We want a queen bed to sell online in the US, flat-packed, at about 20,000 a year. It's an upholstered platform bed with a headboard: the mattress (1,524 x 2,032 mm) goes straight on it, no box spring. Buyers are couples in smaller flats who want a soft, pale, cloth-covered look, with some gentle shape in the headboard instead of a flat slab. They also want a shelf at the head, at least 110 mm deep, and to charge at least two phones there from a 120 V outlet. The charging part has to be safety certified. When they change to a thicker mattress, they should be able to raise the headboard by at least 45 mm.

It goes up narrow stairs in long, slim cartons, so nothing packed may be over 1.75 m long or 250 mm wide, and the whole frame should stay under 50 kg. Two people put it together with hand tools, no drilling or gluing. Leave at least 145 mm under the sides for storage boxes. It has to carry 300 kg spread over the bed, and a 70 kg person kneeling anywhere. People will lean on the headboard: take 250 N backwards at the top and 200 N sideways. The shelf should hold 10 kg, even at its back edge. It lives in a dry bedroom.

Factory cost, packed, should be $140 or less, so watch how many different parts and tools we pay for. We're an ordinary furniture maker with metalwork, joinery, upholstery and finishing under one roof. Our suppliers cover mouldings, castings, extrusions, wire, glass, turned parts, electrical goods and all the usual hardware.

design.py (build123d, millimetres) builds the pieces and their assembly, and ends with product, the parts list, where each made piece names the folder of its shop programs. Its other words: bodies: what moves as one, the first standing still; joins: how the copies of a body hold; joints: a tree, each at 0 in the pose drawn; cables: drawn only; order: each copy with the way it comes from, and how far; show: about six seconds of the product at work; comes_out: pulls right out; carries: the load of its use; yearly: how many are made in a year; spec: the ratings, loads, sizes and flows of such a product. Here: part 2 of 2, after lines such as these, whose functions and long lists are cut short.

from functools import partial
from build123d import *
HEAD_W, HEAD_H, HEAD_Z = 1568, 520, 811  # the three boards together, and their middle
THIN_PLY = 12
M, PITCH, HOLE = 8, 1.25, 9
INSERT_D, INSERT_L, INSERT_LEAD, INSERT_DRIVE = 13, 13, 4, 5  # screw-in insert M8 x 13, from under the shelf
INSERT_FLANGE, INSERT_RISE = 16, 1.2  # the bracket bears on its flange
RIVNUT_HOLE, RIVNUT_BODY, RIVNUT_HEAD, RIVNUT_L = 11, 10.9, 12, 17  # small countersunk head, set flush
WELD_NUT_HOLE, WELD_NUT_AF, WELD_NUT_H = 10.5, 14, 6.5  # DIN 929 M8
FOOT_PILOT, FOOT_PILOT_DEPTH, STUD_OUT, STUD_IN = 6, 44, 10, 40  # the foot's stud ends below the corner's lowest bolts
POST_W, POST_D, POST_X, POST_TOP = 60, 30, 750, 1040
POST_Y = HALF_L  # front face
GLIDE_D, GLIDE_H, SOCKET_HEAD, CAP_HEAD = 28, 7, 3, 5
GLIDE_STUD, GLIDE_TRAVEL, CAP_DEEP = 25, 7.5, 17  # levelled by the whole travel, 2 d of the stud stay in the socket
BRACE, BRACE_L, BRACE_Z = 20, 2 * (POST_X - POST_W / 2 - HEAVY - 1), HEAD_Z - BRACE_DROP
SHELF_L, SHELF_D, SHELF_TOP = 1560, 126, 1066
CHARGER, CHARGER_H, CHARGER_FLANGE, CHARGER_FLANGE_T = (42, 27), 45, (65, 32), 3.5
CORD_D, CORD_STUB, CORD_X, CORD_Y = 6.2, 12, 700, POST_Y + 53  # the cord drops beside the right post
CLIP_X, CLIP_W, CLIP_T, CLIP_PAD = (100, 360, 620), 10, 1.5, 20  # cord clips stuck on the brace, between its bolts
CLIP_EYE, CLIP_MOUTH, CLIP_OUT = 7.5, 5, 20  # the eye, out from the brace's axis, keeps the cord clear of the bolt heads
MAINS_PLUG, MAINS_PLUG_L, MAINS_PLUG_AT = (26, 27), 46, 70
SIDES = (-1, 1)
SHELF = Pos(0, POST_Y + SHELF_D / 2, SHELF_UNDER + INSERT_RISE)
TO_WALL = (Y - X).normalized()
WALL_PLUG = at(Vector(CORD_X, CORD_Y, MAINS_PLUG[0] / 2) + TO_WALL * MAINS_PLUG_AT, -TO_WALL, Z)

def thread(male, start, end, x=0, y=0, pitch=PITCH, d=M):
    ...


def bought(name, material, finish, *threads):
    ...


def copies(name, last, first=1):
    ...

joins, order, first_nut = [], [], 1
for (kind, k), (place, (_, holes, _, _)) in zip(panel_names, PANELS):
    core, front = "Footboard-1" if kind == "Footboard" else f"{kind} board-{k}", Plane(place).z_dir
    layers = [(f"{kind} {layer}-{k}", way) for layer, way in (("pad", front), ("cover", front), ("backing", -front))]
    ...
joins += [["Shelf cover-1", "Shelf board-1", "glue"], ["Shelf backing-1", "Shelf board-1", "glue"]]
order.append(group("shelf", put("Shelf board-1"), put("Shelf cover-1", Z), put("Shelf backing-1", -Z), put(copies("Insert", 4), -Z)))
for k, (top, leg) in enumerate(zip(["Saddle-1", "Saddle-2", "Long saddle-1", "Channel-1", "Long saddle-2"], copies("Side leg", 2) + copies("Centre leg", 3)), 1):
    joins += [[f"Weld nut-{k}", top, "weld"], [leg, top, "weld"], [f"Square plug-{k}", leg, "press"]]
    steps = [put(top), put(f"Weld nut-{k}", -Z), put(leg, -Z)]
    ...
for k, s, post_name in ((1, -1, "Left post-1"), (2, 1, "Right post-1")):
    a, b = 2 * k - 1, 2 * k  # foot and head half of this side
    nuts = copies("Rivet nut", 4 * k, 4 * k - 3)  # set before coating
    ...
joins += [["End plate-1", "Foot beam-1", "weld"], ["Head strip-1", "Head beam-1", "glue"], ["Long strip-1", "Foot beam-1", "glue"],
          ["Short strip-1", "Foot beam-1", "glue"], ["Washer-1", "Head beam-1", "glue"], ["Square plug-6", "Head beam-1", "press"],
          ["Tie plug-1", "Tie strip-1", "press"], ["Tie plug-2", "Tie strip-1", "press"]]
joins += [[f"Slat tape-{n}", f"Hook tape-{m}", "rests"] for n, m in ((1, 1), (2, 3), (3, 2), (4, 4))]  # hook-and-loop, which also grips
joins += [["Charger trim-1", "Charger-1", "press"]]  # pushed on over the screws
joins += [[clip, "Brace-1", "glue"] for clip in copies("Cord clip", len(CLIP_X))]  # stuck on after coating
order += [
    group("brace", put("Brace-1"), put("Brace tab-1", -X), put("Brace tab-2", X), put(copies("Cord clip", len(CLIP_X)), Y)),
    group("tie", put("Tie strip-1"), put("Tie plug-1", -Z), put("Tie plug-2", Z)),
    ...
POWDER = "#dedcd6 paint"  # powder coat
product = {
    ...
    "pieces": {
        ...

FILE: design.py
        "Insert": bought("screw-in furniture nut M8 x 13, flange 16, zinc alloy", "zinc alloy", "zinc",
                         thread(False, INSERT_RISE - INSERT_L, INSERT_RISE - INSERT_DRIVE), thread(True, 0, INSERT_RISE - INSERT_L, pitch=-INSERT_LEAD, d=INSERT_D)),

        "Rivet nut": bought("blind rivet nut M8, small countersunk head, sheet 0.5-3, steel", "zinc steel", POWDER, thread(False, M - RIVNUT_L, -RIVNUT_L)),
        "Weld nut": bought("hexagon weld nut DIN 929 M8, plain steel", "mild steel", POWDER, thread(False, 0, WELD_NUT_H)),
        "Hanger bolt": bought(f"hanger bolt, M8 stud {STUD_OUT} long on a wood thread {STUD_IN} long", "zinc steel", "zinc steel", thread(True, 0, STUD_OUT), thread(True, 0, -STUD_IN, pitch=-3.6)),
        "Washer": bought("large washer ISO 7093 M8", "steel", "zinc steel"),
        "Hook tape": bought("self-adhesive nylon hook tape, 25 wide, from the roll", "fabric", "black fabric"),
        "Slat tape": bought("loop-faced webbing, 25 wide, from the roll", "fabric", "black fabric"),
        **{f"{kind} strip": bought("self-adhesive EVA foam tape 25 x 2, from the roll", "foam", "black foam") for kind in ("Head", "Long", "Short")},
        "Staple": bought("staple 80/8, crown 12.8 x leg 8, upholstery", "zinc steel", "zinc steel"),
        "Square plug": bought("tube end plug or cap, plug for tube 25 x 25 x 1-2.5", "polyethylene", "black plastic"),
        "Tie plug": bought("ribbed plug for tube 20 x 10", "polyethylene", "black plastic"),
        "Post cap": bought("tube end plug or cap, plug for tube 60 x 30 x 1-2.5", "polyethylene", "#dedcd6 plastic"),
        "Post socket": bought("threaded tube insert 60 x 30, M8", "PA6", "#dedcd6 plastic", thread(False, SOCKET_HEAD, -GLIDE_STUD)),
        "Glide": bought("levelling glide M8 x 25, base 28, 100 kg", "steel", "black plastic", thread(True, 0, -GLIDE_STUD)),  # its base is plastic
        "Charger": {**bought("recessed USB charging unit, 120 V in, 5 V 15 W out, 2 x USB-A and USB-C, fused, isolated", "PC-ABS V0", "#b9b9b9 plastic"), "grams": 55},
        "Charger trim": bought("trim cover of the recessed USB charging unit", "ABS V0", "#dedcd6 plastic"),
        "Charger screw": {"bought": "WOOD 3x16"},
        "Cord clip": bought("self-adhesive cord clip, pad 20 x 14, cord 6-7", "PA6", "#dedcd6 plastic"),
        "Mains plug": {**bought("moulded NEMA 5-15P plug on the charging unit's 1.8 m cord, SVT 18/3", "pvc", "black plastic"), "grams": 27},
    },
    "bodies": {"frame": [], "left glide": ["Glide-1"], "right glide": ["Glide-2"]},
    # A glide levels over GLIDE_TRAVEL and has no stop: turned on, it comes out. In use it stays on the floor and lifts its post
    "joints": [{"name": f"level {side}", "type": "screw", "on": "frame", "moves": f"{side} glide", "at": [s * POST_X, POST_Y + POST_D / 2, GLIDE_H], "axis": [0, 0, -1],
                "pitch": PITCH, "range": [0, 360 * (GLIDE_STUD + PITCH) / PITCH], "comes_out": True} for s, side in zip(SIDES, ("left", "right"))],
    "show": [{"move": {"level left": turn, "level right": turn}, "seconds": 3} for turn in (360 * GLIDE_TRAVEL / PITCH, 0)],
    "joins": joins,
    "cables": [{"d": CORD_D, "finish": "black rubber", "through": [
        ["frame", [0, SHELF.position.Y, SHELF_TOP - CHARGER_H - CORD_STUB], [0, 0, -1]],
        *[["frame", [x, POST_Y + BRACE / 2 + CLIP_OUT, BRACE_Z], [1, 0, 0]] for x in CLIP_X],
        ["frame", [CORD_X, CORD_Y, BRACE_Z - 100], [0, 0, -1]],
        ["frame", [CORD_X, CORD_Y, MAINS_PLUG_AT], [0, 0, -1]],
        ["frame", list((WALL_PLUG * Pos(0, 0, MAINS_PLUG_L)).position), list(TO_WALL)]]}],
    "order": order,
    "carries": [{"on": copies("Slat", 10) + copies("Drilled slat", 2), "newtons": 3000}, {"on": ["Shelf board-1"], "newtons": 100}],
    "spec": {"size": [2194, HEAD_W, HEAD_Z + HEAD_H / 2], "volts": 120, "watts": 15,
             "loads": [{"on": "Outer board-2", "newtons": 250, "way": [0, 1, 0], "at": [0, POST_Y - THIN_PLY, SHELF_TOP]},  # a hand on the headboard's top
                       {"on": "Outer board-2", "newtons": 200, "way": [1, 0, 0], "at": [-HEAD_W / 2, POST_Y - THIN_PLY / 2, SHELF_TOP]},  # and against its end
                       {"on": "Shelf board-1", "newtons": 100, "way": [0, 0, -1], "at": [0, POST_Y + SHELF_D, SHELF_TOP]}]},
}
